Busy households want their floors kept clean without doing it themselves. They need a robot vacuum that also wets a mop, together with a station that charges it and empties it. The owner should meet the dust only once in several weeks, and never loose.

The robot works alone on hard floors and short carpet, under beds and sofas and along skirting boards. It meets hair, cords, chair legs, door sills and stairs, and must neither fall nor jam itself to damage. The owner clears hair from the brushes, fills the water and changes filters without tools. The station stands against a wall and plugs into a 230 V household socket. Rooms are at 5 to 40 °C.

This is a middle-priced product, and 50,000 a year are planned. The maker is a small-appliance firm with the usual moulding, metal, rubber, electronics and assembly shops around it, and it buys catalogue motors, cells and sensors.

| Target | Limit |
|---|---|
| Robot, rigid body across | 360 mm at most |
| Robot height | 85 mm at most |
| Robot mass, empty | 3.5 kg at most |
| Robot rating | 14.4 V, 26 W |
| Payload | 0.3 kg: 250 ml of water, and dust |
| Room for dust in the robot | 300 ml at least |
| Driving speed | 0.25 m/s at least |
| Suction, highest setting | 2,500 Pa at least |
| Running time at rated power | 70 min at least |
| Door sill crossed | 15 mm |
| Station, width × depth × height | 300 × 210 × 360 mm at most |
| Station mass | 3 kg at most |
| Station rating | 230 V, 800 W |
| Dust held by the station | 2.5 l at least |
| Household safety | IEC 60335 |

---

## What the floor asks

Loaded, the robot weighs 3.1 + 0.3 = 3.4 kg, or 33 N. Three cases set the sizes:

- **A sill.** A 66 mm tyre on a 15 mm edge has a lever of √(33² − 18²) = 27.7 mm. With half the robot on it, 16.7 N, it needs 0.46 N·m.
- **A cord in the brush roller.** The motor stalls, so current, gears and housing must bear it.
- **A blocked station port.** The dust chamber then sees about 20 kPa.

## Choices at the limits

| Choice | Taken | Why the other loses |
|---|---|---|
| Finding the way | Flat top; wheel counts, infrared and a bumper | A lidar turret of 20 mm on a 75 mm body makes 95 mm; the limit is 85 |
| Emptying | A 750 W fan in the station | Dust needs about 20 m/s, so a 20 mm bore takes 6.3 l/s. The robot's 20 W blower at 3,000 Pa would give 6.7 l/s only without losses |
| Roller | Its housing floats | A fixed roller that touches hard floor is driven into carpet |
| Wheels | On sprung arms | A fixed wheel hangs free when the body sits on a sill |

## Fitting it into 75 mm

The container fills the tail, water below and dust above, so its port faces the station. The roller lies ahead of it, between the wheels. The mouth is 143 × 28 mm; the roller's gear case takes the remaining width on the right. Battery, blower and main board fill the front, and a caster carries the nose.

Water lies about 100 mm behind the axle: 0.25 × 100 = 25 kg·mm. A 0.22 kg steel block 87 mm ahead gives back 19, and the 0.2 kg battery 10. The block is dead weight, accepted for the rear container.

Side brushes reach 98 + 76 = 174 mm from the centreline, 14 mm past the body, to sweep along walls.

## Torque at each axis

| Axis | Needed | Given |
|---|---|---|
| Wheel | 0.46 N·m on the sill | 3 W at 5,500 rpm through 71.3:1, 55% efficient: 0.20 N·m rated; 0.50 peak |
| Side brush | 0.3 N of drag × 76 mm = 0.023 N·m | 0.04 N·m at 155 rpm |
| Roller | 2 N of drag × 18.8 mm = 0.038 N·m | 0.045 N·m at 1,300 rpm |

The wheel's first stage is 11 to 49 teeth, the other two are 12 to 48, all of module 0.6. Three stages of 12 to 48 would make 64:1 and 0.45 N·m, just short of what the sill needs. At peak the last mesh carries 0.50 / 0.0144 = 35 N, or 35 / (0.6 × 3.6 × 0.3) = 54 MPa in the acetal pinion, against about 65 at 20 °C but only about 55 at 40 °C. That is too close for a sill in a warm room, and too much for steady driving, so this mesh must be wider; at rated torque it is 21 MPa. The tyre's middle stands 2.5 mm from the middle of the nearer bush, so the axle hardly bends.

The gear case is also the suspension arm. It drops 21°, or 23 mm at the axle. Its spring gives about 8 N at the tyre; two together lift less than the robot's weight, so it stands on firm stops. A microswitch reports a dropped wheel.

The roller housing swings 5.7° about pins 40 mm ahead of the roller, which gives 4 mm of lift. A silicone bellows keeps its throat joined to the bin. In a jam the bridge limits the motor to 2.2 A: at most 2.2 × 14.4 / 681 × 5 = 0.23 N·m on the roller. Its output gears then see 0.23 / 0.00805 / (0.7 × 4.3 × 0.33) = 29 MPa, against about 40 in damp PA6; the housing is to be tested in a jam.

## Docking without a base plate

The robot backs in along two infrared beams. Two stops leave 3 mm between port and bin, which a soft lip fills. Sprung contacts have 6 mm of stroke and press with about 0.5 N each, so they hardly push the robot away. Suction opens the bin's silicone flap, and dust rises into a 3 l bag. The bag's collar presses a switch, so the fan can't run without a bag.

At 20 kPa, each lid rib carries 28 mm of width over 170 mm: 2.0 N·m, and about 24 MPa at its tip. PC-ABS yields at about 50, so the lid bears that; the chamber's walls and floor are still to be worked out.

## Materials and processes

At 50,000 a year moulds pay, and they give hooks, ducts and bosses at no further cost. They ask for 0.6° of draft, round inside corners, and 3° where the halves shut on each other.

| Family | Material | Process |
|---|---|---|
| Body, wheel arms and housings, roller housing and guard | PC-ABS | Injection moulding |
| Station housings near the mains | PC-ABS V0 | Injection moulding |
| Ducts, container, roller core | ABS | Moulding; bin welded to tank, lids to ducts |
| Fascia, keys | PC | Moulding |
| Bumper's infrared band | PC | Die-cut sheet, bent hot |
| Gears | Acetal and PA6 | Moulding |
| Tyres, brush hubs, blades | TPU | Moulding; tyres and blades over their carriers |
| Flaps, bellows, scraper | Silicone | Moulding |
| Axles, knurled pins, caster stem | C10C steel for the wheel axles, stainless 304 for the rest | Cold heading |
| Contacts, bumper springs | Phosphor bronze, spring steel | Blanking and bending |
| Ballast | Mild steel | Sawn bar |

Motors, blower, pump, pack, filters, bag, cliff sensors and the class II supply are bought.

## Looms that are hard to swap

Looms run from sockets round the main board's edge. On this board, sockets for unlike loads differ in pitch or number of poles. On the station's they must still be made to: mains and motor share one kind, contacts and bag switch another. Wires to the wheel arms and roller motor have slack for their swing. Two hoses join pump and tank through self-closing valves. A second pair of charging pads lies under the nose.

## Building and cleaning it

Wheel, brush and roller modules are built first and set into the chassis from above. Blower, ducts, bumper and board follow. Eight screws from below close the shell; battery, roller, brushes and container go in last.

The owner slides out the container, lifts its lid for the filters, pulls off the side brushes, and unlatches the guard to free the roller. The battery lies behind four screws. The bag slides 7.5 mm off its spout and lifts out. The station's exhaust cover comes off its two hooks at a pull of about 10 N, and brings its filter along.

## Against the brief

| Target | Verdict |
|---|---|
| Across, height | Met: 322 mm over the container's latch, against 360, and 75 mm, against 85 |
| Robot mass | 3.1 kg estimated; to be weighed |
| 14.4 V, 26 W | Voltage met. Power missed with every motor at full rating: 20 + 8 + 6 + 3 + 0.5 = 37.5 W. In ordinary cleaning the controller holds the blower to about 8 W, less what the electronics draw. To the buyer: may the highest setting exceed 26 W? |
| Water 250 ml | To be tested: 145 cm² × 21 mm, less about 35 ml for the sloped tail and fittings, leaves 270 |
| Dust 300 ml | Met: 120 cm² × 30.6 mm = 367 ml |
| Speed | To be tested: 5,500 / 71.3 = 77 rpm, and 77 rpm × 66 mm × π = 0.27 m/s, just over the limit |
| Suction | To be tested: the blower is rated 3,000 Pa, before leaks |
| Running time | Met with a new pack: 14.4 × 2.6 / 26 W = 86 min, against 70. Cold or aged, it must keep 81% of its charge: to be tested. It lasts 60 at 37.5 W, so a higher rating would need a bigger pack |
| Sill 15 mm | To be tested: a wheel that bears half the loaded robot needs 0.46 N·m, and its peak is 0.45 × 71.3 / 64 = 0.50. The test must also cover the last pinion at 54 MPa, the caster and the tyres' grip on the edge. That asks for a friction of 27.7 / 18 = 1.5, more than smooth rubber gives, so the lugs must hook on it or be deepened |
| Station size | Met: 264 × 186 × 320 mm, without the mains plug, against 300 × 210 × 360 |
| Station mass | 2.7 kg estimated; to be weighed |
| Station rating | Met: if the robot charges while the fan runs, it adds about 19 V × 0.6 A = 11 W, and 750 + 11 = 761 W, against 800. An 800 W fan would make 811 |
| Station dust | Met: 3 l bag, against 2.5. It takes 3,000 / 367 = 8 full bins; a trial in homes must show if that lasts several weeks |
| IEC 60335 | To be tested |
| Rooms at 5 to 40 °C | To be tested |
| Price | Not costed |

**Weak spots:**

- The bumper clears 17.4 mm, but the caster's roller has a 12 mm radius. It can't roll up a square 15 mm edge; its ball-shaped fork must slide up. The ball's flank stands at 67° there, so with a friction of 0.2 it takes a push of about 5 times the caster's load. That load is to be worked out; if the tyres can't push so hard, the fork needs a flatter front.
- If roller and both wheels jam together, the pack gives 5.8 A through a 5 A fuse until the controller stops them. The wheels' lower limit, below, would make it 5.8 − 2 × 0.45 = 4.9 A. If the controller hangs, the wheel motors would overheat at their limit of 1 A, so each has a resettable fuse, like the roller's. It holds 0.35 A, against 3 / 14.4 = 0.21 A at rated power, and trips at 0.75 A. At 1 A that takes some seconds; even at a tenth of its speed a wheel climbs the sill in 27.7 / 27 = 1 s.
- A jammed wheel can break its last pinion before the controller or the fuse acts. Torque grows with current, so 21 MPa at 0.21 A become 21 × 1 / 0.21 = 100 MPa at the limit of 1 A, against about 65. The limit must drop to about 0.55 A, which leaves 0.20 × 0.55 / 0.21 = 0.52 N·m for the sill, at 55 MPa until the mesh is wider. The fuse must then trip below 0.55 A, and still hold 0.21 A in a warm robot.
- The station's exhaust cover snaps on, since screws would miss the wish for no tools. With the cover off, only the grille behind it, with slots 5 mm wide, keeps fingers from the mains. It must pass the test for touching live parts by itself.
- The three cliff sensors guard the nose and flanks. None guards the tail, so the controller lets the robot back up only over floor it has just crossed. Near stairs that isn't enough, and the need never to fall is missed: a cliff sensor must go on each side of the container, where room has yet to be found.
- The chassis has slots for a slide-on mop carrier, which is still to be designed; until then the robot can't mop, and that need is missed.

**Open points, not yet in the model:**

- These hold up its release: tail sensors, mop carrier, a wider last mesh in the wheel drives, unlike sockets on the station's board, and the wheels' lower current limit with fuses to match.

design.py (build123d, millimetres) builds the pieces and their assembly, and ends with product, the parts list, where each made piece names the folder of its shop programs. Its other words: bodies: what moves as one, the first standing still; joins: how the copies of a body hold; joints: a tree, each at 0 in the pose drawn; stops: copies that meet at the end of a range; couples: gears, screws, belts and cables; followers: pushed along until they touch; rolls: how it runs on the floor; springs: their two ends; cables: drawn only; order: each copy with the way it comes from, and how far; show: about six seconds of the product at work; along: threaded on before the wire is fixed; bends: pressed aside as the other moves; limbs: a latch, tab or flap that bends as part of its piece; yearly: how many are made in a year; spec: the ratings, loads, sizes and flows of such a product; drives: what moves each axis; tools: tool points with their payload. Part 1 of 5:

FILE: design.py
"""Robot vacuum and mop, 320 mm across, with its emptying station. The nose points to +y, the robot's right is +x."""

import functools
import math

from build123d import *


# ---- Mouldings and screws
WALL = 2
THIN = 1.6
DRAFT = 0.6  # degrees
SHUT_DRAFT = 3  # on the edges of windows, where a mould's halves shut on each other
PLAY = 0.3  # between mouldings that move
COVE, THIN_COVE = WALL / 2, THIN / 2  # radius of the inside corners between walls
GATE_ROOM = 0.6  # before the face of a gear that has a pin gate, whose vestige stands up to 0.5 proud
STRAIN, KNURL = 0.01, 0.05  # a hole in a moulding is this share under the steel pressed into it, or so much under a knurl
BIG_PILOT, BIG_CLEAR, BIG_BOSS = 2.3, 3.2, 5.4  # thread-forming screw 2.9 x 9.5
SMALL_PILOT, SMALL_CLEAR, SMALL_BOSS = 1.75, 2.5, 4.4  # thread-forming screw 2.2 x 6.5
TINY_PILOT, TINY_BOSS = 1.4, 4  # thread-forming screw 1.8 x 9.5
SUNK_D, SUNK_DEPTH = 3.8, 0.2  # head of the countersunk 2.2 screw, and how far it lies under the face
SEAM_W, SEAM_DEPTH = 0.6, 0.3  # grooves in the skin
SIDES = (1, -1)  # right, left

# ---- Body
RIM_R = 159.5
FLOOR_Z = 10  # underside
LEDGE_Z = 19.3  # underside of the rim
RIM_Z = 17.8  # where the tail's cone meets the rim
SEAT_Z = LEDGE_Z + WALL
DECK_Z = 70  # underside of the upper shell
HEIGHT = 75
GLASS_D, GLASS_T = 297, 3
NOSE_C = (0, -2)  # the front wall is set back to give the bumper its travel
NOSE_R, STEP_R, FLAT_R, RAMP_R = 152.5, 142, 137, 100
RAMP_Y, TAIL_Y = 64.5, -33
SHELL_SCREWS = [(65, 109), (-65, 109), (144, -8), (-144, -8), (120, -91), (-120, -91), (73, 18), (-88.5, 15.5)]
TOWER_Z, WELL_D = 58, 6.2
POWER_KEY, HOME_KEY = ((0, 64), 30), ((0, 100), 21)  # place, diameter
KEY_TRAVEL, KEY_PLAY = 0.25, 0.4  # a key stands on its switch, its flange so far under the deck
KEY_STEM, KEY_FOOT, KEY_GRIP = 3.5, 4.3, 2.7  # the switch's stem, and the height and depth of the key's socket on it
LAMP_AT, LAMP_D = (18, 84), 3.5
VENT_COUNT, VENT_Z, VENT_PITCH, VENT_H, VENT_Y = 6, 33, 5.9, 2.2, (-46, -98)
SKIRT_X = 113  # where the container's wings begin
MOP_SLOT, MOP_ROOF = (104.5, 114, -125, -79), 17.5  # the slots run out through the tail
PAD_X, PAD_Y, PAD_L, PAD_W, PAD_Z, PAD_TAB, PAD_TAB_H = 42, 115, 20, 12, 11, 6, 5
STRIP_T, STRIP_BEND = 0.3, 0.6  # contact strip and its inner bend radius
CONTACT_ANGLE, CONTACT_W, CONTACT_Z, CONTACT_SEAT = 16.5, 20, 68.2, (156.2, 159.2)
CONTACT_GAP, CONTACT_LEGS = CONTACT_SEAT[1] - CONTACT_SEAT[0] + 0.06, (3, 4.6)
SWITCH_AT, SWITCH_Z, SWITCH_BUSH = (44, 96), 19, 7  # M7 x 0.75
CLIFF_ANGLES, CLIFF_R, CLIFF_L, CLIFF_W = (14, 90, 166), 146.3, 20, 5
CLIFF_BOX = (-CLIFF_L / 2, CLIFF_L / 2, -CLIFF_W / 2, CLIFF_W / 2)
SENSOR_ANGLES, SENSOR_R, SENSOR_Z = (32, 57, 90, 123, 148), 139.5, 48
RECEIVER_AT, RECEIVER_Z, RECEIVER_BOX = (105.5, -107), 22, (-3, 3, -2.5, 2.5)  # they look straight back, at the station's beacons
RECEIVER_WINDOW = 8.5  # at its sill in the tank's wings
SPEAKER_AT, SPEAKER_Z = (116, -60), 24
BALLAST_AT, BALLAST_SIZE, BALLAST_Z, BALLAST_PITCH = (-38, 82), (40, 31.75, 22.225), 21, 24

# ---- Loudspeaker, bought
SPEAKER_D = 28  # outside diameter
SPEAKER_H = 5  # depth over all
SPEAKER_RIM = 2  # width of the gasket on the rim
SPEAKER_RIM_H = 0.6  # gasket thickness
SPEAKER_TRAY = 2.6  # basket depth, rim to floor
SPEAKER_FLOOR = 22  # diameter of the basket's floor
SPEAKER_CUP = 13.5  # magnet cup diameter
SPEAKER_VENT = 2.2  # vents in the floor

# ---- Bumper
BUMPER_TRAVEL = 3
BUMPER_Z = (19, 74)
BUMPER_END = (-26, -8)  # y of its slanted ends, below and above
BUMPER_GAP = 7
BUMPER_IN = 156
RIB_Z = (31, 36)
BAND_R, BAND_T, BAND_Z, BAND_ARC = 157.9, 1, (37.5, 64.5), 181
STRIP_ANGLES, STRIP_R, STRIP_Z = (3.5, 33, 59, 100, 121, 147, 176.5), 156, BUMPER_Z[0] - THIN
PEG_AT, PEG_D, PEG_RELIEF = (50, 137.3), 3, 1.8
TONGUE_Y, BUFFER_X, BUMP_Z = 10, 21, SEAT_Z + 1.5
LEAF_ANGLE, LEAF_R, LEAF_Z = 64, 151.4, 56
LEAF_BEND, LEAF_TAB, LEAF_HOLE, LEAF_DROP, LEAF_RUN, LEAF_TURNS = 1.2, 8, -3.2, (3, 8), (8, 29, 3), (1.7, -35)
LEVER_HINGE, LEVER_LIFT, LEVER_RANGE, LEVER_SET = (-5.4, 5.3, 2.9), 12.5, 10.5, 6.2  # 13 x 6 microswitch
BUMP_ARM, BUMP_LIFT, BUMP_SET, BUMP_END = 17, 13.5, 11.5, 0.5  # the long lever: where the peg bears, and its angle free, at rest and flat

# ---- Battery: four 18650 cells, two on two
PACK_AT, PACK_SIZE = (29, 48), (67, 37.5, 37.5)
COVER_BOX = (-12, 68, 14.5, 90)
COVER_SCREWS = [(38, 82), (-7.5, 82), (55.5, 20), (-2, 20)]
PACK_BAY = (-6, 64, 28, 68)
PACK_ROOF, PLUG_WELL, PACK_PLUG_Z = 51, (1, 35, 64, 81), 32  # the plug stands free in a shallow well before the pack
PACK_PLUG_AT, PACK_PLUG, PACK_PLUG_L = (18, 74.5), (-5, 5, -2.2, 2.2), 14

# ---- Main board
BOARD_Z, BOARD_T = 56.5, 1.6
BOARD_EDGE = [(-70, 56), (70, 56), (70, 99), (56, 103), (46, 128), (-46, 128), (-56, 103), (-70, 99)]
BOARD_SCREWS = [(-52, 61), (54, 76), (-32, 104), (32, 104)]
BOARD_PROP = (0, 82)
SENSOR_PLUG, SENSOR_HOLE, SENSOR_PIN, SENSOR_PIN_D = (7.4, 5), 2.4, (-4.6, 0), 1.5  # a pin beside the screw aims each sensor board
SENSOR_EDGE = [(-4, -4), (4, -4), (9, 1.5), (9, 9), (-9, 9), (-9, 1.5)]
EYE_X, HOOD_BOX, HOOD_H, HOOD_T = 2.6, (-5.8, 5.8, 2.2, 14), 4.3, 1.1  # lamp and receiver stand so far from the hood's septum
# Sockets for unlike loads differ in series or in their number of poles, so that no lead fits one that would harm it
GH, ZH, PH, EH, VH = 1.25, 1.5, 2, 2.5, 3.96  # pitches of the JST sockets: GH and ZH carry 1 A, PH 2 A, EH 3 A, VH 10 A
PLUGS = {"battery": (32, 57, -90, VH), "power switch": (43.5, 57, -90, VH), "roller": (52.75, 58, -90, EH), "speaker": (61.5, 58, -90, GH), "dock": (15.5, 58, -90, PH),
         "fan": (-24, 58, -90, PH), "pump": (-39, 58, -90, ZH), "right wheel": (68, 76, 0, PH), "left wheel": (-68, 76, 180, PH), "right brush": (68, 90, 0, PH),
         "left brush": (-68, 90, 180, PH), "right sensors": (32, 126, 90, PH), "left sensors": (-32, 126, 90, PH), "nose sensors": (9, 126, 90, PH),
         "charge": (-10, 126, 90, PH)}  # x, y and heading of each socket's mouth, and its pitch
POLES = {  # each socket's looms in the order of its poles, and the nets of each loom: a wire for each pole
    "battery": {"pack": ("GND", "NTC", "BAT")}, "power switch": {"switch": ("FUSED", "VSYS")}, "roller": {"motor": ("ROLLER_A", "ROLLER_B")}, "speaker": {"speaker": ("SPK_A", "SPK_B")},
    "dock": {"left": ("+3V3", "GND", "RX_L"), "contacts": ("GND", "DOCK"), "right": ("+3V3", "GND", "RX_R")}, "charge": {"pads": ("DOCK", "GND"), "empty": (None,)},
    "fan": {"fan": ("VSYS", "GND", "FAN_PWM", "FAN_SPEED")}, "pump": {"motor": ("+5V", "PUMP")}, "nose sensors": {"cliff": ("+3V3", "GND", "CLIFF_N"), "eye": ("IR", "GND", "EYE_N")}}
for hand, h, way in (("right", "R", 1), ("left", "L", -1)):
    POLES[f"{hand} wheel"] = dict([("motor", (f"WHEEL_{h}A", f"WHEEL_{h}B", "+3V3", "GND", f"HALL_{h}")), ("drop", (f"DROP_{h}", "GND"))][::way])
    POLES[f"{hand} brush"] = {"motor": (f"FEED_{h}", f"BRUSH_{h}")}
    POLES[f"{hand} sensors"] = dict([("cliff", ("+3V3", "GND", f"CLIFF_{h}")), ("far", ("IR", "GND", f"EYE_{h}2")), ("near", ("IR", "GND", f"EYE_{h}1")), ("bump", (f"BUMP_{h}", "GND"))][::way])

# ---- Drive wheels; places in the arm are (y, z)
TRACK, TYRE_D, TYRE_W, HUB_D, LUGS, LUG_H = 215, 66, 19, 56, 20, 1.7
AXLE = (-5, TYRE_D / 2)
PIVOT, WHEEL_MOTOR, HORN = (57, 25), (46, 41), (54, 65)
WHEEL_MODULE, PINION_TEETH, WHEEL_TEETH = 0.6, 12, 48  # the second and third stages
FIRST_PINION, FIRST_TEETH = 11, 49  # the motor's stage, on the same centres; 71.3 to 1 in all
WHEEL_STAGE = WHEEL_MODULE * (PINION_TEETH + WHEEL_TEETH) / 2
ARM_X, ARM_DEPTH, ARM_R, LID_T = 118, 12.5, 17, 1.5
GEAR_T, WHEEL_T, PINION_T, PIN_FOOT = 3, 2.7, 4.15, -1
LAYERS = (THIN + GATE_ROOM, THIN + WHEEL_T + 2 * GATE_ROOM, 8.6)  # the lower faces of the three gears
ARM_DROP, HORN_STOP = 21, 36.05  # degrees, and the y at which the horn stops
AXLE_STEPS = [(3.8, -17.6), (3.96, -10.4), (5.4, 5), (4.5, LAYERS[2])]  # diameter and start of each seat
AXLE_END = 12.2
BUSH_SEATS = (-10, 0.9)
TYRE_WELL, ARM_WELL, MOTOR_WELL = (95.7, 119, -41, 31), (110, 134.3, -24.5, 47.8), (80, 134.3, 27.5, 61.3)
HOOD_SCREWS = [(75.8, 61.5), (136.8, 52), (90, 24.7)]
TYRE_ROOF, MOTOR_ROOF = 67.7, 55.5
SPRING_X, SPRING_D, SPRING_WIRE, SPRING_POST = ARM_X + ARM_DEPTH + LID_T / 2, 7, 0.9, -20
SPRING_ENDS = (SPRING_POST + 2.4, HORN[0] - 5.4)
DROP_SWITCH_X = 123.7
ARM_PIN, SHORT_PIN, CASTER_PIN = (3, 60, 3), (3, 10, 4), (2.5, 25, 2.5)  # diameter, length and knurl
MOTOR_PITCH = 17  # M2 threads in the face of 370 and 500 motors

# ---- Caster
CASTER_AT, SOCKET_D, SOCKET_Z = (0, 116), 46, 33
BALL_R, BALL_Z, TRAIL = 18, 22, 8
CASTER_D, CASTER_W, CHEEK_SLOT = 24, 20, 1.6
STEM_Z, STEM_L, STEM_D, STEM_GRIP, STEM_GROOVE = 26.8, 18, 3.96, 6, (3.2, 16, 16.7)  # groove for a DIN 6799 clip

# ---- Side brushes
BRUSH_AT, BRUSH_HUB_D, BRUSH_ARM, BRUSH_REACH, BRUSH_Z, BRUSH_ARMS = (98, 84), 22, 25, 76, 7.2, (90, 210, 330)
DOME_AT, DOME_D, RECESS_D, RECESS_Z = (95, 82), 46, 27, 14.5
SIDE_MODULE, SIDE_PINION, SIDE_TEETH = 0.5, 10, 60  # two stages, 36 to 1
SIDE_STAGE = SIDE_MODULE * (SIDE_PINION + SIDE_TEETH) / 2
SIDE_TURN, SIDE_Z, SIDE_R = 60, (22, 31.6), 17.6
LAY_PIN_Z = 20.3
SIDE_EARS = [(SIDE_STAGE / 2, 19.5), (SIDE_STAGE / 2, -19.5)]
BUNDLE_D, BUNDLE_GRIP = 3, 6  # the bristles' hole
POST_AF, POST_Z, POST_SNAP = 4.6, (7.5, 13), (10.2, 0.4)  # height and depth of the grooves that the hub clicks into

# ---- Roller; places in its gear case are (y, z)
ROLLER, ROLLER_R, CORE_R, TUNNEL_R = (-30, 18), 18.8, 9.5, 19.3  # blades and bristles reach 0.8 into the floor
ROLLER_TURN = 45
MOUTH_X, MOUTH_W, CROSSBARS = (-69, 74), 28, (-21.5, 26.5)
ROLLER_MID = sum(MOUTH_X) / 2
GUARD_BOX, GUARD_Z = (-84.5, 84.5, -65.2, -6.4), (5.2, 7.2)
SCRAPER_SCREWS = [(ROLLER_MID + x, -54.2) for x in (-63, -21, 21, 63)]
LATCH_X, CATCH_Z, CATCH_Y = (ROLLER_MID - 46, ROLLER_MID + 46), 18, -8  # the guard's latches, and the catches of its front hooks
GUARD_HOOK_W = 13  # at the root
CLIP_W, CLIP_WINDOW, CLIP_T, CLIP_GAP, CLIP_Y, CLIP_TOP = 20, 26, 1.4, 2.2, -58.1, 17  # the rear latches are U springs
CLIP_BARB, CLIP_CATCH = 0.9, (-65, -63.2, GUARD_Z[1], 9.8)  # y and z of the bar that they catch on
THROAT_W, THROAT_Z, THROAT_SLOPE = 43, (37, 52), (-20, 33.5)  # the throat, and where its front wall leaves the tunnel
SPIGOT_Y, SPIGOT_T, SPIGOT_BEAD = (-51.5, -55.5), 1.4, 0.6  # takes the cuff of the bellows
FRAME_Y, FRAME_Z, FRAME_W, FRAME_TAB, FRAME_NECK = (-65.6, -64), (30, 60), 53, (12, 20, 21), 1.1  # holds its other end; x and foot of the tabs
FLOAT_PIVOT, FLOAT_ARMS, FLOAT_LIFT = (10, 17), (-64, 26), 5.7
CLAMP_SCREWS = [(x + way * 5.2, FLOAT_PIVOT[0] - 6) for x, way in zip(FLOAT_ARMS, (-1, 1))]
CLAMP_Z = FLOAT_PIVOT[1] + 1.7
CASE_X, CASE_DEPTH = 77, 10.1
ROLLER_TEETH, OUT_MODULE, OUT_TEETH = 60, 0.7, 23  # 5 to 1
CORE_X, CAP_X, CAP_SIZE, HEX_AF = (-66, 70.6), -75, 19.4, 5
BLADE_X, BLADE_SKEW, BLADE_ROOT, BLADE_FOOT = (-63, 69.5), 3, 7.4, 4.4
RING_X, RING_W, RING_R = (-61.2, 67), 2.4, 8.2  # rings round the core lock the blades
TUFT_X, TUFT_TWIST, TUFT_D, TUFT_ROOT = (-57, -47.5, -38, -28.5, -13, -2.7, 7.7, 18, 33.5, 43, 52.5, 62), 0.7, 2.4, 7.7
TUFT_MOUTH, TUFT_LUG = 12.2, (4.4, 6.4)  # the tufts stand in lugs of this radius, width and half height

# ---- Fan, ducts and pump
FAN_AT, FAN_D, FAN_Z, FAN_EYE = (-42, 22), 62, (43, 57), 28
FAN_LUGS, FAN_LUG_R, FAN_SEAT = (62, 140, 325), 36.5, 44
DUCT_Z, DUCT_WALL, DUCT_SCREWS = (58.2, 68.2), 1.5, [(FAN_AT[0] - 26, FAN_AT[1]), (FAN_AT[0] + 26, FAN_AT[1])]
OUTLET = (-66, -30, 51, 62)  # x and z of the bin's window to the fan
DUCT_END = -66
SNOUT_X, SNOUT_Y, EXHAUST_Z = (-75, -52), -7, (44, 55.3)
EXHAUST_EDGE = [(-52, -9), (-52, -19), (-70.5, -39), (-70.5, -56), (-79, -65), (-103, -65), (-132, -80), (-148, -44), (-96.5, -44), (-93, -40.5), (-93, -29), (-75, -14), (-75, -9)]
EXHAUST_SCREWS = [(-81, -1), (-113, -75.5)]
PUMP_AT, PUMP_Z = (-122, -56), 19
PUMP_SCREWS = [(PUMP_AT[0] + 8, PUMP_AT[1] + 9.6), (PUMP_AT[0] - 6, PUMP_AT[1] - 11)]
WATER_X, WATER_Z, ELBOW_HOLE = (-87, -77), 20, 3.26

# ---- Dust and water container
BIN_Y, BIN_X, BIN_FOOT, RAIL_Z = -68, 96.7, 92, 15
BIN_Z, BIN_WALL, BIN_FLAT, BIN_SEAM, WING_R = (33, 65.4), 1.8, -155, 57, RIM_R - 2.4
BIN_SCREWS = [(30, -143), (-30, -143)]
VENT_AT, VENT_D = (79, -78), 7  # an air valve on each side
FILLER_AT, FILLER_SIZE, FILLER_RIM, FILLER_SUNK, TETHER_Z = (73, 21.5), (22, 13), 1.8, 1.8, 46  # x and z in the tank's front
NIPPLE_AT, OUTLETS = (-75, -100), [(-65, -91.5), (0, -91.5), (65, -91.5)]
DIMPLES = [(45, -111), (-45, -111), (14, -122), (-3, -122), (-14, -122), (-10, -98)]
CHANNEL_H = 2.6
WELD_RIDGE = 0.3  # energy directors, 90 degrees
PORT, FLAP_STUDS, STUD_D = (-15, 15, 37, 49), [(-11, 52.3), (11, 52.3)], 2.4  # x and z
FLAP_T, FLAP_PRELOAD, FLAP_HINGE, FLAP_OPEN = 2.4, 1.1, 50.3, 75  # its seat slants out by the preload; z and degrees
INLET_STUDS, INLET_T, INLET_HINGE, INLET_OPEN = [(ROLLER_MID + side * 15, 58.5) for side in SIDES], 0.6, 55.5, 70  # the non-return flap
FILTER_X, FILTER_Y, PLEAT = (-89.5, -24), (-76, -98, -102), 2.4
LATCH_ROOT, LATCH_TIP, LATCH_TRAVEL, LATCH_RIB, LATCH_BARB, LATCH_BACK = -21, 7, 2.2, 1.2, 8, (14, 1.5)
LATCH_PRESS = round(math.degrees(LATCH_TRAVEL / (LATCH_TIP - LATCH_ROOT)), 1)
HOOK_X, HOOK_L, HOOK_T, HOOK_BARB = ((80, 90), (102, 109)), 11, 1.3, 0.75  # the lid's hooks, at the front and in the wings
TAPE_T, TAPE_GAP, LIP_H = 2, 1.4, 3.2  # foam round the bin's lid and filter, the gap that it fills, and the lid's lip

# ---- Station, about its own centre
STATION_Y = -311
STATION_W, STATION_D, STATION_H, STATION_WALL = 264, 175, 320, 2.5
STATION_COVE = STATION_WALL / 2  # inside corners
FOOT_H, SEAM_Z, LID_Z = 3, 170, 308
SEAL_T, SEAL_GAP = 3, 2  # the foam of the lid and the riser, free and squeezed
FEET = [(side * 95, y) for side in SIDES for y in (-68, 50)]
STATION_SCREWS = [(side * 113, y) for side in SIDES for y in (-66, 30)]
FASCIA_Y, FASCIA_Z, NICHE = 43, 149, (82, 70, 128)  # the niche's half width, the y of its back, and its top
NICHE_BLOCKS = [((-39, 39, 84, 140), 78), ((-52, 52, 80, 87), 81)]  # a block and a ledge stand over the port: x and z, and the y of the face
FASCIA_SCREWS, FASCIA_FOOT = [(60, 57), (-60, 57)], 13
PANEL_X, PANEL_Z, PANEL_PROUD, LIGHT_BAR = 120, (133, 303), 5, (-10, 10, 284.5, 287.5)
PORT_Z, BEZEL_Y = 45, 79  # the port and the contacts stand as low as the robot's bin
PORT_GAP, PORT_LIP = 3, 3.8  # between the bezel and the docked bin, and the free height of the lip that seals it
FLAP_ROOM, FLAP_ROOM_Y = (-26.5, 26.5, PORT_Z - 11.5, PORT_Z + 11.5), 64.5  # the bin's flap opens into the port
POGOS = [(side * CONTACT_SEAT[1] * math.sin(math.radians(CONTACT_ANGLE)), CONTACT_Z + 2.3) for side in SIDES]
POGO_Y, POGO_STROKE, POGO_TIP, POGO_L = 77, 6, 9.8, 15  # docked, they are pressed about half their stroke
RISER_Y, RISER_D, RISER_TOP, RISER_TAB = 46, 26, 198, (-1, 1, 40, 52)
SPOUT_Z, SPOUT_END, SPOUT_SCREWS = (180.5, 282), 23, [(side * 20, RISER_Y) for side in SIDES]  # the spout feeds the bag under its roof
BAG_BOX, BAG_Z, BAG_NOTCH = (-114, 114, -64, 57.5), (183.5, 302), (-27, 27, 30, 100)  # it lies on the floor's ribs, round the spout
BAG_SWITCH, BAG_LEAD = (14.5, 36.6, 258), (20, 58)  # the collar presses this switch; its leads leave through a potted hole
CHAMBER_RIB, CHAMBER_RIB_X, CHAMBER_RIB_Y, FLOOR_RIB_Y = 13.5, range(-99, 100, 33), (-48, -18, 12, 46), (-62.5, 10.5)
VACUUM_AT, VACUUM_Z = (0, -26), (54, 165)
BACK_WINDOW, BACK_COVER, INLET_AT = (-55, 55, 46, 86), (-65, 65, 38, 94), (-82, 22)
BACK_HOOK, BACK_DEPTH = (59.2, 63, 69), 6  # the exhaust cover's hooks: x of their outer face, and z of their sides
INLET_BOX = (-13.75, 13.75, -10, 10)  # cut-out for IEC 60320 C18
DOCK_BOARD_EDGE, DOCK_BOARD_Z = (48, 112, -54, 20), 14
DOCK_PLUGS = {"mains": (68, -47, 0, VH), "motor": (92, -47, 0, VH), "supply": (62, 19, 90, EH), "contacts": (72.5, 19, 90, PH), "beacons": (85, 19, 90, PH), "lamp": (97, 19, 90, GH),
              "bag": (111, -4, 0, PH)}
DOCK_BOARD_SCREWS = [(x, y) for x in (52, 108) for y in (-50, 16)]
SUPPLY_AT, SUPPLY_SCREWS = (-80, -8), [(-80, -44), (-80, 28)]
BEACONS, BEACON_Z = [(side * RECEIVER_AT[0] + EYE_X, 48) for side in SIDES], 34  # each lamp is in line with a receiver of the robot
DOCK_GAP = BIN_FLAT + 0.1 - (STATION_Y + BEZEL_Y + PORT_GAP)


# ---- Places that follow from the sizes
def press_fit(d, share=1.0):
    return round(d * (1 - share * STRAIN), 2)


def polar(radius, angle, centre=(0, 0)):
    return (centre[0] + radius * math.cos(math.radians(angle)), centre[1] + radius * math.sin(math.radians(angle)))


def heading(a, b):
    return math.degrees(math.atan2(b[1] - a[1], b[0] - a[0]))


def apex(a, b, reach):
    """The point left of a-b that lies reach from both."""
    return polar(reach, heading(a, b) + math.degrees(math.acos(math.dist(a, b) / 2 / reach)), a)


def both(places):
    return [(side * x, y) for side in SIDES for x, y in places]


def side_plane(side, x):
    """Looks along a wheel axle: its y is the height, its z points outboard."""
    return Plane((side * x, 0, 0), x_dir=(0, side, 0), z_dir=(side, 0, 0))


def on_rim(angle, radius, z=0, centre=NOSE_C):
    """A place on a circle, its y pointing outward."""
    return Location((*polar(radius, angle, centre), z), angle - 90)


def side_case_at(side):
    return Location((side * BRUSH_AT[0], BRUSH_AT[1], 0), 90 + side * SIDE_TURN)


def spot(place, point):
    return tuple((place * Pos(*point)).position)


FRONT = Plane((0, 0, 0), x_dir=(1, 0, 0), z_dir=(0, -1, 0))  # sketches in x and z; its z is -y
GEAR_1 = polar(WHEEL_STAGE, 211, WHEEL_MOTOR)
GEAR_2 = apex(AXLE, GEAR_1, WHEEL_STAGE)
ARM_SCREWS = [apex(GEAR_2, AXLE, 18.4), apex(GEAR_1, WHEEL_MOTOR, 18.4), polar(15.2, -38, WHEEL_MOTOR)]
WHEEL_MOTOR_TURN = heading(GEAR_1, WHEEL_MOTOR) + 90
ARM_ROOF = GEAR_2[1] + ARM_R
LAY_GEAR = polar(OUT_MODULE * OUT_TEETH, 58, ROLLER)
ROLLER_MOTOR = polar(WHEEL_MODULE * (PINION_TEETH + ROLLER_TEETH) / 2, 50, LAY_GEAR)
ROLLER_MOTOR_TURN = heading(LAY_GEAR, ROLLER_MOTOR) + 90
CASE_SCREWS = [polar(14.5, angle, LAY_GEAR) for angle in (124, -14)]
CASE_LID_SCREWS = [polar(21.6, angle, LAY_GEAR) for angle in (175, -22)] + [polar(15.4, 20, ROLLER_MOTOR)]
BUMP_HINGE = polar(PEG_D / 2 + 0.15, BUMP_SET - 90, polar(-BUMP_ARM, BUMP_SET, PEG_AT))
BUMP_AT = (BUMP_HINGE[0] - LEVER_HINGE[0], BUMP_HINGE[1] - LEVER_HINGE[1])
BUMP_SCREWS = both([(BUMP_AT[0] + way * 3.25, BUMP_AT[1]) for way in SIDES])
BAG_SCREWS = [(BAG_SWITCH[1], BAG_SWITCH[2] + way * 3.25) for way in SIDES]
THROAT_AT, THROAT_SIZE = (ROLLER_MID, sum(THROAT_Z) / 2), (THROAT_W, THROAT_Z[1] - THROAT_Z[0])
BAG_PULL = BAG_NOTCH[2] - SPOUT_END + 0.5  # draws the bag off its spout
FILLER_Y = BIN_Y - 0.2  # the container's drafted front, at the height of the tether's stud
DROP_SWITCH_Y, DROP_SWITCH_Z = GEAR_2[0] - 5.3, ARM_ROOF + 0.05 + THIN
FAN_SCREWS = [polar(FAN_LUG_R, angle, FAN_AT) for angle in FAN_LUGS]
STRIP_SCREWS = [polar(STRIP_R, angle) for angle in STRIP_ANGLES]
SENSORS = [on_rim(angle, SENSOR_R) for angle in SENSOR_ANGLES]
SENSOR_SCREWS = [polar(SENSOR_R, angle, NOSE_C) for angle in SENSOR_ANGLES]
LEAVES = [on_rim(angle, LEAF_R, LEAF_Z) for angle in (LEAF_ANGLE, 180 - LEAF_ANGLE)]
LEAF_SCREWS = [spot(place, (0, LEAF_HOLE))[:2] for place in LEAVES]
SIDE_SCREWS = [spot(side_case_at(side), ear)[:2] for side in SIDES for ear in SIDE_EARS]
BALLAST_SCREWS = [(BALLAST_AT[0] + side * BALLAST_PITCH / 2, BALLAST_AT[1]) for side in SIDES]
RIB_TOP = 17  # the floor's ribs run from post to post
RIBS = [[EXHAUST_SCREWS[0], FAN_SCREWS[1], BOARD_SCREWS[0], BALLAST_SCREWS[1], BOARD_SCREWS[2], BALLAST_SCREWS[0], FAN_SCREWS[0], FAN_SCREWS[2]],
        [BALLAST_SCREWS[0], BOARD_PROP, COVER_SCREWS[0], BOARD_SCREWS[1]], [COVER_SCREWS[0], BOARD_SCREWS[3]], [BOARD_SCREWS[0], FAN_SCREWS[0]]]
CONTACTS = [on_rim(270 + side * CONTACT_ANGLE, sum(CONTACT_SEAT) / 2, CONTACT_Z, (0, 0)) for side in SIDES]
TUFTS = [(x, row + TUFT_TWIST * (abs(x - ROLLER_MID) - 32)) for row in (0, 180) for x in TUFT_X]  # x, and angle about the roller


# ---- Sketches
def rect(x0, x1, y0, y1, r=0):
    with BuildSketch() as sketch:
        with Locations(((x0 + x1) / 2, (y0 + y1) / 2)):
            Rectangle(abs(x1 - x0), abs(y1 - y0))
        if r:
            fillet(sketch.vertices(), r)
    return sketch.sketch


def grown(box, by):
    return (box[0] - by, box[1] + by, box[2] - by, box[3] + by)


def discs(places, d):
    with BuildSketch() as sketch:
        with Locations(*places):
            Circle(d / 2)
    return sketch.sketch


def disc(d, at=(0, 0)):
    return discs([at], d)


def outline(*points):
    area = sum(a[0] * b[1] - a[1] * b[0] for a, b in zip(points, points[1:] + points[:1]))
    with BuildSketch() as sketch:
        Polygon(*(points if area > 0 else points[::-1]), align=None)
    return sketch.sketch


def slot(a, b, width):
    with BuildSketch() as sketch:
        with Locations(((a[0] + b[0]) / 2, (a[1] + b[1]) / 2)):
            SlotCenterToCenter(math.dist(a, b), width, rotation=heading(a, b))
    return sketch.sketch


def oval(size, at=(0, 0), by=0.0):
    """A slot of that length along x and that height, grown by so much."""
    half = (size[0] - size[1]) / 2
    return slot((at[0] - half, at[1]), (at[0] + half, at[1]), size[1] + 2 * by)


def hexagon(flats):
    return outline(*[polar(flats / math.sqrt(3), 60 * k) for k in range(6)])


def merged(sketches):
    first, *rest = sketches
    return first + rest if rest else first


def paired(sketch):
    """A sketch and its mirror image on the robot's other side."""
    return sketch + sketch.mirror(Plane.YZ)


def inset(shape, by):
    with BuildSketch() as sketch:
        add(shape)
        offset(amount=-by, kind=Kind.INTERSECTION)
    return sketch.sketch


def bent_strip(start, way, runs, turns, radius, thickness=STRIP_T):
    """Section of a strip along its middle: straight runs, and between them bends of that inner radius (left is positive)."""
    middle, here, edges = radius + thickness / 2, start, {1: [], -1: []}
    beside = lambda point, angle, side: polar(side * thickness / 2, angle + 90, point)
    for run, turn in zip(runs, (*turns, 0)):
        ahead = polar(run, way, here)
        centre = polar(math.copysign(middle, turn), way + 90, ahead)
        arc = [(polar(math.copysign(middle, turn), way + part * turn - 90, centre), way + part * turn) for part in (0, 0.5, 1)]
        for side in SIDES:
            edges[side].append(Edge.make_line(beside(here, way, side), beside(ahead, way, side)))
            if turn:
                edges[side].append(Edge.make_three_point_arc(*[beside(*p, side) for p in arc]))
        here, way = arc[2]
    ends = [Edge.make_line(edges[1][k] @ at, edges[-1][k] @ at) for k, at in ((0, 0), (-1, 1))]
    return Face(Wire(edges[1] + edges[-1] + ends))


def gear(module, teeth, shift=0.0):
    """20 degree involute teeth, the first on +x, with the backlash of moulded gears."""
    pitch, pressure = module * teeth / 2, math.radians(20)
    root, tip, base = pitch - module * (1.25 - shift), pitch + module * (0.95 + shift), pitch * math.cos(pressure)
    involute = lambda r: math.tan(angle := math.acos(min(1, base / r))) - angle
    half = lambda r: math.degrees((math.pi / 2 + 2 * shift * math.tan(pressure) - 0.1) / teeth + involute(pitch) - involute(r))
    edges = []
    for k in range(teeth):
        rise, fall = ([polar(r, 360 * k / teeth + way * half(r)) for r in (root, (root + tip) / 2, tip)] for way in (-1, 1))
        edges += [Edge.make_three_point_arc(*rise), Edge.make_line(rise[2], fall[2]), Edge.make_three_point_arc(*fall[::-1]),
                  Edge.make_line(fall[0], polar(root, 360 * (k + 1) / teeth - half(root)))]
    return Face(Wire(edges))


# ---- Features
def drafted(sketch, z0, z1, draft=DRAFT, on=Plane.XY):
    """The sketch, laid at z0 and drawn out to z1; it narrows on the way, or widens if the draft is negative."""
    solids = []
    for face in sketch.faces():
        solid = Solid.extrude(face.moved(Pos(0, 0, z0)), (0, 0, z1 - z0))
        if draft:
            solid = solid.draft([f for f in solid.faces() if abs(f.normal_at().Z) < 0.5], Plane((0, 0, z0), z_dir=(0, 0, z1 - z0)), draft)
        solids.append(solid.moved(on.location))
    return solids[0] if len(solids) == 1 else Part(solids)


def pad(sketch, z0, z1, draft=DRAFT, on=Plane.XY):
    add(drafted(sketch, z0, z1, draft, on))


def pocket(sketch, z0, z1, draft=DRAFT, on=Plane.XY):
    add(drafted(sketch, z0, z1, draft, on), mode=Mode.SUBTRACT)


def spun(*points, at=(0, 0)):
    """A section of (radius, z) points, revolved about an upright axis."""
    return Solid.revolve(Plane.XZ * outline(*points).face(), 360, Axis.Z).moved(Pos(*at))


def hoop(sketch, *points):
    """A section of (outward, z) points, run round a sketch's smooth outline."""
    path = sketch.face().outer_wire()
    start, way = path @ 0, path % 0
    out = way.cross(Vector(0, 0, 1))
    out *= math.copysign(1, out.dot(start - sketch.center()))
    return Solid.sweep(Face(Wire.make_polygon([start + out * a + Vector(0, 0, z) for a, z in points])), path)


def ridge(plan, middle, z):
    """An energy director for the ultrasonic welder: it stands at z along plan(middle), and melts into the seam."""
    sides = sorted((plan(middle + way * WELD_RIDGE) for way in SIDES), key=lambda sketch: -sketch.area)
    return drafted(sides[0] - sides[1], z, z + WELD_RIDGE, 40)


def countersinks(places, face):
    """For 2.2 screws that go in from below, their heads under the face."""
    r, cone = SUNK_D / 2 + 0.05, face + SUNK_DEPTH + 0.25
    return [spun((0, face - 1), (r, face - 1), (r, cone), (SMALL_CLEAR / 2, cone + r - SMALL_CLEAR / 2), (SMALL_CLEAR / 2, face + 3), (0, face + 3), at=at) for at in places]


def vault(box, z0, z1, r):
    """A drafted hood whose top is rounded about x."""
    solid = drafted(rect(*box), z0, z1)
    return solid.fillet(r, solid.edges().group_by(Axis.Z)[-1].filter_by(Axis.X))


def drilled(d, mouth, depth, on):
    """A blind hole with its 118 degree point, down the plane's z from mouth."""
    return spun((0, mouth - depth - 0.3 * d), (d / 2, mouth - depth), (d / 2, mouth + 1), (0, mouth + 1)).moved(on.location)


def slab(z0, z1):
    return drafted(rect(-200, 200, -200, 200), z0, z1, 0)


def lean(height):
    return height * math.tan(math.radians(DRAFT))


def creases(shape, inside=True):
    """A shape's sharp inside corners, or its sharp outside edges."""
    sides = {}
    for face in shape.faces():
        for edge in face.edges():
            sides.setdefault(edge, []).append((face, edge))
    found = ShapeList()
    for (face, edge), (other, _) in (pair for pair in sides.values() if len(pair) == 2):
        first, second = face.normal_at(edge @ 0.5), other.normal_at(edge @ 0.5)
        if first.get_angle(second) > 20 and (first.cross(second).dot(edge % 0.5) < 0) == inside:
            found.append(edge)
    return found


def level(edges, *heights):
    """Those of the edges that lie at one of these heights."""
    return ShapeList(edge for edge in edges if any(all(abs((edge @ k).Z - z) < 0.01 for k in (0, 0.5, 1)) for z in heights))


def above(edges, z):
    return ShapeList(edge for edge in edges if (edge @ 0.5).Z > z + 0.01)


def rounded(solid, radius, *heights):
    """The solid with its outside edges at these heights rounded; cut out of a piece, it leaves round inside corners."""
    return solid.fillet(radius, level(creases(solid, False), *heights))


def cups(circles, rim, floor, radius):
    """Round bowls of (diameter, place), drafted from the rim, with the edge of their floors rounded."""
    return [rounded(drafted(disc(*circle), rim, floor), radius, floor) for circle in circles]


def footed(walls, floor):
    """Walls or posts with a cove round their foot, on a sheet that lies within the floor."""
    solid = slab(floor - 0.5, floor) + walls
    return solid.fillet(COVE, level(creases(solid), floor))


# ---- Chassis
def dish(t, top):
    """The chassis' outer form, t inside its skin: a flat floor, a ramp at the nose, a ledge with the front wall, and a cone at the tail."""
    wall = NOSE_R - 1.2 * t
    with BuildPart() as form:
        add(spun((0, FLOOR_Z + t), (FLAT_R, FLOOR_Z + t), (STEP_R - t, FLOOR_Z + t + 1.6), (STEP_R - t + 0.1, LEDGE_Z + t), (wall, LEDGE_Z + t),
                 (wall + (0.45 if t else -0.45), top), (0, top), at=NOSE_C))
        add(nose_ramp(t) & drafted(rect(-170, 170, RAMP_Y - t, 170), FLOOR_Z - 2, 30), mode=Mode.SUBTRACT)
        pocket(rect(-170, 170, -170, TAIL_Y - t), 0, 80, 0)
        lip = [(RIM_R - 4.1, 16.5 + t), (RIM_R - 4.1, 22), (RIM_R + 2, 22), (RIM_R + 2, top)] if t else [(RIM_R, RIM_Z), (RIM_R, LEDGE_Z), (RIM_R - 2.7, LEDGE_Z), (RIM_R - 3.2, top)]
        add(spun((0, FLOOR_Z + t), (FLAT_R, FLOOR_Z + t), *lip, (0, top)) & drafted(rect(-170, 170, -170, TAIL_Y - t), 0, 80, 0))
        for side in SIDES:  # the domes of the side brushes
            add(spun((0, FLOOR_Z + t), (DOME_D / 2 - t / 2, FLOOR_Z + t), (DOME_D / 2 + 7 - t / 2, 19 + t), (0, 19 + t), at=(side * DOME_AT[0], DOME_AT[1]))
                & drafted(disc(2 * (STEP_R - t - 0.4), NOSE_C), 22, 0))
        pad(paired(rect(*grown((PAD_X - PAD_L / 2, PAD_X + PAD_L / 2, PAD_Y - PAD_W / 2, PAD_Y + PAD_W / 2), 3.7 - t), 3 - t)), PAD_Z + t, 19, -5)
    return form.part


def wheel_well(by=0.0):
    return rect(*grown(TYRE_WELL, by), 1 + by) + rect(*grown(ARM_WELL, by), 1 + by) + rect(*grown(MOTOR_WELL, by), 2.5 + by)


def arm_corners():
    """The wheel openings lean where their corners break through the step under the rim"""
    _, x, _, y = ARM_WELL
    return drafted(paired(rect(x - 4, x, y - 6, y, 1)), FLOOR_Z - 0.5, SEAT_Z + 1, -SHUT_DRAFT)


def sensor_post(place):
    """A boss with a rib under the board's locating pin."""
    return place * (disc(SMALL_BOSS) + slot((0, 0), SENSOR_PIN, 2.2))


def peg_window():
    """Its outer side guides the bumper's peg. The inner side falls away, so that this peg goes back freely when a knock on its flank swings the bumper about the other."""
    (x, y), back = PEG_AT, PEG_AT[1] - BUMPER_TRAVEL - 0.3
    with BuildSketch() as window:
        add(outline((x, y - PLAY), (x - PEG_RELIEF, back), (x, back)))
        offset(amount=PEG_D / 2 + PLAY)
    return window.sketch


def frame_tabs(by):
    return merged([rect(*grown((*sorted(ROLLER_MID + side * x for x in FRAME_TAB[:2]), *FRAME_Y), by)) for side in SIDES])


def nose_ramp(t):
    return spun((RAMP_R, FLOOR_Z - 1), (RAMP_R, FLOOR_Z + t), (150, FLOOR_Z + t + 8.8), (150, FLOOR_Z - 1), at=NOSE_C)


def cover_outline(by=0.0):
    return rect(*grown(COVER_BOX, by), 2 + by) & disc(2 * (RAMP_R - 1 + by), NOSE_C)


def chassis_room():
    """The air inside the chassis: the dish less all that stands on its floor"""
    foot, floor = FLOOR_Z + 1, FLOOR_Z + WALL
    with BuildPart() as room:
        add(dish(WALL, DECK_Z + 1))
        fillet(level(creases(room.part, False), SEAT_Z), COVE)  # the foot of the front wall
        add(footed(drafted(paired(wheel_well(THIN)), SEAT_Z, foot, -DRAFT), floor), mode=Mode.SUBTRACT)  # coamings under the wheel housings
        pocket(paired(rect(*grown(MOP_SLOT, THIN), 3)), MOP_ROOF + THIN, foot, -DRAFT)
        pocket(paired(Pos(*RECEIVER_AT) * rect(*grown(RECEIVER_BOX, 1.3)[:2], RECEIVER_BOX[2], RECEIVER_BOX[3] + 1.3)), RECEIVER_Z + 3, MOP_ROOF + 1, -DRAFT)  # seats of the receivers
        add(rounded(drafted(paired(rect(*grown(MOTOR_WELL, -0.2), 2.3)), SEAT_Z + 0.5, floor), COVE, floor) & dish(WALL, DECK_Z))
        pocket(discs(both(HOOD_SCREWS), 9), SEAT_Z, foot, -DRAFT)
        add(footed(drafted(discs(SHELL_SCREWS, WELL_D + 3), TOWER_Z, foot, -DRAFT), floor), mode=Mode.SUBTRACT)
        pocket(paired(rect(SHELL_SCREWS[2][0], NOSE_R - 1.5, SHELL_SCREWS[2][1] - 1.5, SHELL_SCREWS[2][1] + 1.5)), TOWER_Z, LEDGE_Z + 1, -DRAFT)
        x, y = SHELL_SCREWS[-1]
        pocket(rect(-TYRE_WELL[0] + 0.8, x - 3.8, y - 2.5, y + 2.5), SEAT_Z - 0.5, foot, -DRAFT)
        pocket(discs(both([BRUSH_AT]), RECESS_D + 2 * THIN), RECESS_Z + WALL, foot, -DRAFT)
        socket = rounded(drafted(disc(SOCKET_D + 2 * THIN, CASTER_AT), SOCKET_Z + WALL, foot, -DRAFT), COVE + THIN, SOCKET_Z + WALL)
        socket += drafted(disc(12, CASTER_AT), STEM_Z + STEM_GROOVE[1] - 0.2, SOCKET_Z, -DRAFT)
        add(socket.fillet(COVE, creases(socket)), mode=Mode.SUBTRACT)
        pocket(disc(13.5, SWITCH_AT), SWITCH_Z, foot, -DRAFT)
        pocket(cover_outline(WALL), floor + THIN, foot)
        add(rounded(drafted(rect(*grown(PACK_BAY, 1.8), 4), foot, PACK_ROOF + WALL), COVE + WALL, PACK_ROOF + WALL), mode=Mode.SUBTRACT)
        add(rounded(drafted(rect(*grown(PLUG_WELL, 1.8), 4), foot, PACK_PLUG_Z), COVE + WALL, PACK_PLUG_Z), mode=Mode.SUBTRACT)
        fillet(level(creases(room.part, False), floor + THIN), COVE)
        pocket(rect(-BIN_X - 2, BIN_X + 2, BIN_Y + 0.2, BIN_Y + 1.8), foot, 24)  # the wall before the container
        add(footed(drafted(paired(rect(BIN_X + 0.3, BIN_X + 3, -140, BIN_Y + 1.8)), foot, 66), floor), mode=Mode.SUBTRACT)
        pocket(paired(rect(BIN_FOOT - 1, BIN_X + 1, -140, BIN_Y + 1)), foot, RAIL_Z, 0)
        for places, top, d in ((BOARD_SCREWS, BOARD_Z, BIG_BOSS), ([BOARD_PROP], BOARD_Z, 3), (LEAF_SCREWS, LEAF_Z, SMALL_BOSS),
                               (SIDE_SCREWS, SIDE_Z[1] - WALL, BIG_BOSS), (FAN_SCREWS, FAN_SEAT, BIG_BOSS), (EXHAUST_SCREWS, EXHAUST_Z[1] - DUCT_WALL, SMALL_BOSS),
                               (COVER_SCREWS + PUMP_SCREWS, PUMP_Z, SMALL_BOSS), (BALLAST_SCREWS, BALLAST_Z, 6), (BUMP_SCREWS, BUMP_Z, TINY_BOSS)):
            pocket(discs(places, d), top, foot, -DRAFT)
        pocket(merged([sensor_post(place) for place in SENSORS]), SENSOR_Z, foot, -DRAFT)
        pocket(merged([slot((x, y), (x, FLOAT_PIVOT[0] + 2), 5.7) for x, y in CLAMP_SCREWS]), CLAMP_Z, foot, -DRAFT)  # saddles of the roller housing
        pocket(merged([slot(a, b, 1.2) for row in RIBS for a, b in zip(row, row[1:])]), RIB_TOP, foot, -DRAFT)
        seat = drafted(disc(SPEAKER_D + 0.4, SPEAKER_AT), SPEAKER_Z, foot, -DRAFT) - drafted(disc(SPEAKER_D - 2.4, SPEAKER_AT), SPEAKER_Z, foot)
        add(footed(seat, floor) - drafted(rect(SPEAKER_AT[0] - 16, SPEAKER_AT[0], SPEAKER_AT[1] - 3, SPEAKER_AT[1] + 3), SPEAKER_Z, RIB_TOP), mode=Mode.SUBTRACT)
    return room.part

def make_chassis():
    under = FLOOR_Z - 0.5
    with BuildPart() as chassis:
        add(dish(0, DECK_Z))
        add(chassis_room(), mode=Mode.SUBTRACT)
        # openings for the wheels, the roller and the container
        pocket(paired(rect(*TYRE_WELL, 1) + rect(*ARM_WELL, 1)), under, SEAT_Z + 1, -DRAFT)
        add(arm_corners(), mode=Mode.SUBTRACT)
        pocket(rect(*grown(GUARD_BOX, 0.5)[:2], BIN_Y + 1.9, GUARD_BOX[3] + 0.5) + rect(CASE_X, CASE_X + 12.4, -43, -12, 3), under, 14, -DRAFT)
        pocket(rect(-BIN_FOOT - PLAY, BIN_FOOT + PLAY, -170, BIN_Y + 0.2), under, 25, -DRAFT)
        pocket(rect(-BIN_X - PLAY, BIN_X + PLAY, -170, BIN_Y + 0.2), RAIL_Z, 23, 0)
        pocket(discs([(x, WATER_Z) for x in WATER_X], ELBOW_HOLE), -BIN_Y, -BIN_Y - 3, 0, FRONT)
        pad(frame_tabs(1.5), FRAME_Z[0], FRAME_TAB[2] - 1, -DRAFT)  # sockets of the throat's frame
        pocket(frame_tabs(0.1), FRAME_TAB[2] - 1, FRAME_Z[0], -DRAFT)
        # pockets in the underside
        pocket(discs(SHELL_SCREWS, WELL_D), TOWER_Z - WALL, under, -DRAFT)
        pocket(discs(both(HOOD_SCREWS), 6), LEDGE_Z, under, -DRAFT)
        pocket(discs(both([BRUSH_AT]), RECESS_D), under, RECESS_Z, 3)
        add(rounded(drafted(disc(SOCKET_D, CASTER_AT), under, SOCKET_Z), COVE, SOCKET_Z), mode=Mode.SUBTRACT)
        pocket(disc(press_fit(8), CASTER_AT), SOCKET_Z, SOCKET_Z + 8, 0)  # sintered bush 4 x 8 x 8
        pocket(disc(10, SWITCH_AT), under, SWITCH_Z - WALL)
        add(rounded(drafted(paired(rect(*MOP_SLOT, 1.5)), under, MOP_ROOF), THIN_COVE, MOP_ROOF), mode=Mode.SUBTRACT)
        pocket(cover_outline(PLAY), under, FLOOR_Z + THIN)
        for bay, roof in ((PACK_BAY, PACK_ROOF), (PLUG_WELL, PACK_PLUG_Z - WALL)):
            add(rounded(drafted(rect(*bay, 2.2), under, roof), COVE, roof), mode=Mode.SUBTRACT)
        # seams across and behind the brushes' domes and on the ramp, and the bar beside the right wheel
        seams = rect(DOME_AT[0] - 22, 128, RAMP_Y - SEAM_W, RAMP_Y) + ((disc(56 + 2 * SEAM_W, BRUSH_AT) - disc(56, BRUSH_AT)) & rect(0, 170, 0, RAMP_Y))
        pocket(paired(seams), under, FLOOR_Z + SEAM_DEPTH, 0)
        add(nose_ramp(SEAM_DEPTH) & drafted(paired(rect(57, 57 + SEAM_W, 104, 127)), under, LEDGE_Z, 0), mode=Mode.SUBTRACT)
        pad(rect(CASE_X + 12.6, TYRE_WELL[0] - 1, -29, -24), FLOOR_Z, FLOOR_Z - 0.8, 30)
        # through holes
        pocket(discs(SHELL_SCREWS, BIG_CLEAR), TOWER_Z - 3, TOWER_Z + 1, 0)
        pocket(discs(both(HOOD_SCREWS), BIG_CLEAR), LEDGE_Z - 1, SEAT_Z + 1, 0)
        pocket(discs(both([BRUSH_AT]), 11.6) + disc(SWITCH_BUSH + 0.2, SWITCH_AT), RECESS_Z - 1, SWITCH_Z + 0.5, 0)
        pocket(disc(4.6, CASTER_AT), SOCKET_Z, DECK_Z, 0)
        pocket(Pos(*PACK_PLUG_AT) * rect(*PACK_PLUG), PACK_PLUG_Z - 3, PACK_PLUG_Z + 1, 0)
        pocket(paired(Pos(*RECEIVER_AT) * rect(*grown(RECEIVER_BOX, 0.1))), RECEIVER_Z, RECEIVER_Z + 3, 0)
        tab = (PAD_L - STRIP_T) / 2
        pocket(paired(merged([rect(PAD_X + s * (tab + 0.15), PAD_X + s * (tab - 0.95), PAD_Y - PAD_TAB / 2 - 0.15, PAD_Y + PAD_TAB / 2 + 0.15) for s in SIDES])), under, PAD_Z + 3, 0)
        pocket(merged([on_rim(angle, CLIFF_R) * rect(*CLIFF_BOX, 2) for angle in CLIFF_ANGLES]), LEDGE_Z - 1, SEAT_Z + 0.5, 0)
        pocket(merged([on_rim(angle, CLIFF_R) * rect(*grown(CLIFF_BOX, 0.7), 2) for angle in CLIFF_ANGLES]), SEAT_Z, SEAT_Z + COVE, 0)  # clears the cove for the sensors
        pocket(paired(peg_window()), LEDGE_Z - 1, SEAT_Z + 0.5, 0)
        reach = math.sqrt(BUMPER_IN ** 2 - BUFFER_X ** 2) - BUMPER_TRAVEL - 0.05
        pad(paired(rect(BUFFER_X - WALL, BUFFER_X, reach - 3.4, reach)), LEDGE_Z, RIB_Z[1])  # buffers that take the bumper's knock
        # notches in the front wall: sensors, the bumper's tongues and its springs
        notch = lambda angle, half, depth=3.2: on_rim(angle, NOSE_R) * rect(-half, half, -depth, 3)
        pocket(merged([notch(angle, 6.5) for angle in SENSOR_ANGLES[::2]]), SENSOR_Z, DECK_Z + 1, -DRAFT)
        pocket(merged([notch(angle, 6.5, 3.2 + COVE) for angle in SENSOR_ANGLES[1::2]]) + paired(rect(146, 156, TONGUE_Y - 8.5, TONGUE_Y + 5.5)), SEAT_Z, DECK_Z + 1, -DRAFT)
        pocket(paired(rect(150.7, 156, TONGUE_Y - 8, TONGUE_Y + 5)), LEDGE_Z - 1, SEAT_Z, 0)  # lets the bumper's flanks in
        pocket(merged([notch(angle, 4.5) for angle in (LEAF_ANGLE, 180 - LEAF_ANGLE)]), LEAF_Z - LEAF_BEND, DECK_Z + 1, -DRAFT)
        pad(discs(LEAF_SCREWS, SMALL_BOSS - 0.2), LEAF_Z - 2, LEAF_Z, 0)
        pad(merged([place * disc(SENSOR_PIN_D, SENSOR_PIN) for place in SENSORS]), SENSOR_Z, SENSOR_Z + BOARD_T - 0.1, 2)
        # pilot holes
        for places, top, d, depth in ((BOARD_SCREWS, BOARD_Z, BIG_PILOT, 20), (SIDE_SCREWS, SIDE_Z[1] - WALL, BIG_PILOT, 8), (FAN_SCREWS, FAN_SEAT, BIG_PILOT, 18),
                                      (BALLAST_SCREWS, BALLAST_Z, BIG_PILOT, 9.5), (SENSOR_SCREWS, SENSOR_Z, SMALL_PILOT, 12), (LEAF_SCREWS, LEAF_Z, SMALL_PILOT, 12),
                                      (EXHAUST_SCREWS, EXHAUST_Z[1] - DUCT_WALL, SMALL_PILOT, 12), (PUMP_SCREWS, PUMP_Z, SMALL_PILOT, 5.5), (CLAMP_SCREWS, CLAMP_Z, SMALL_PILOT, 6.5),
                                      (BUMP_SCREWS, BUMP_Z, TINY_PILOT, 4.4)):
            pocket(discs(places, d), top, top - depth, 0.5)
        pocket(discs(COVER_SCREWS, SMALL_PILOT), FLOOR_Z + THIN, PUMP_Z - 1, 0.5)
        for x, _ in CLAMP_SCREWS:  # seats of the pivot pins
            pocket(slot(FLOAT_PIVOT, (FLOAT_PIVOT[0], CLAMP_Z + 2), 3.2), x - 3.5, x + 3.5, 0, Plane.YZ)
    return chassis.part


def make_battery_cover():
    with BuildPart() as cover:
        pad(cover_outline(), FLOOR_Z + THIN, FLOOR_Z)
        pad(rect(*grown(PACK_BAY, -0.4), 2) - rect(*grown(PACK_BAY, -1.4), 1), FLOOR_Z + THIN, FLOOR_Z + THIN + 1.5)  # locates in the bay
        pocket(discs(COVER_SCREWS, SMALL_CLEAR), FLOOR_Z, FLOOR_Z + THIN, 0)
        pocket(discs(COVER_SCREWS, 4.8), FLOOR_Z, FLOOR_Z + 0.6)
    return cover.part


def make_charging_pad():
    """A plate with two tabs that are bent up through the floor."""
    run = PAD_L - 2 * (STRIP_T + STRIP_BEND)
    with BuildPart() as plate:
        pad(bent_strip((-PAD_L / 2 + STRIP_T / 2, PAD_TAB_H), -90, (PAD_TAB_H - STRIP_BEND, run, PAD_TAB_H - STRIP_BEND), (90, 90), STRIP_BEND), -PAD_TAB / 2, PAD_TAB / 2, 0, FRONT)
        pad(rect(-run / 2, run / 2, -PAD_W / 2, PAD_W / 2, 0.8), -STRIP_T, 0, 0)
    return plate.part


def make_rear_contact():
    """A clip over the shell's rear lip."""
    gap, (inner, outer) = CONTACT_GAP, CONTACT_LEGS
    with BuildPart() as clip:
        pad(bent_strip((-(gap + STRIP_T) / 2, inner), -90, (inner - STRIP_BEND, gap - 2 * STRIP_BEND, outer - STRIP_BEND), (90, 90), STRIP_BEND), -CONTACT_W / 2, CONTACT_W / 2, 0, Plane.YZ)
    return clip.part


def make_ballast():
    """Keeps the nose down when the tank is full"""
    length, width, height = BALLAST_SIZE
    with BuildPart() as weight:
        pad(rect(-length / 2, length / 2, -width / 2, width / 2), 0, height, 0)
        pocket(discs(both([(BALLAST_PITCH / 2, 0)]), BIG_CLEAR), 0, height, 0)
    return weight.part


# ---- Upper shell, keys and glass
def slant(gap):
    """In (y, z): all that lies behind the bumper's slanted ends, less a gap."""
    rate = (BUMPER_END[1] - BUMPER_END[0]) / (BUMPER_Z[1] - BUMPER_Z[0])
    return outline((-170, 0), *[(BUMPER_END[0] - gap + rate * (z - BUMPER_Z[0]), z) for z in (0, 80)], (-170, 80))


def vent_slots():
    rate = (BUMPER_END[1] - BUMPER_END[0]) / (BUMPER_Z[1] - BUMPER_Z[0])
    return merged([slot((VENT_Y[1] + 1, VENT_Z + k * VENT_PITCH), (VENT_Y[0] - 1 + rate * k * VENT_PITCH, VENT_Z + k * VENT_PITCH), VENT_H) for k in range(VENT_COUNT)])
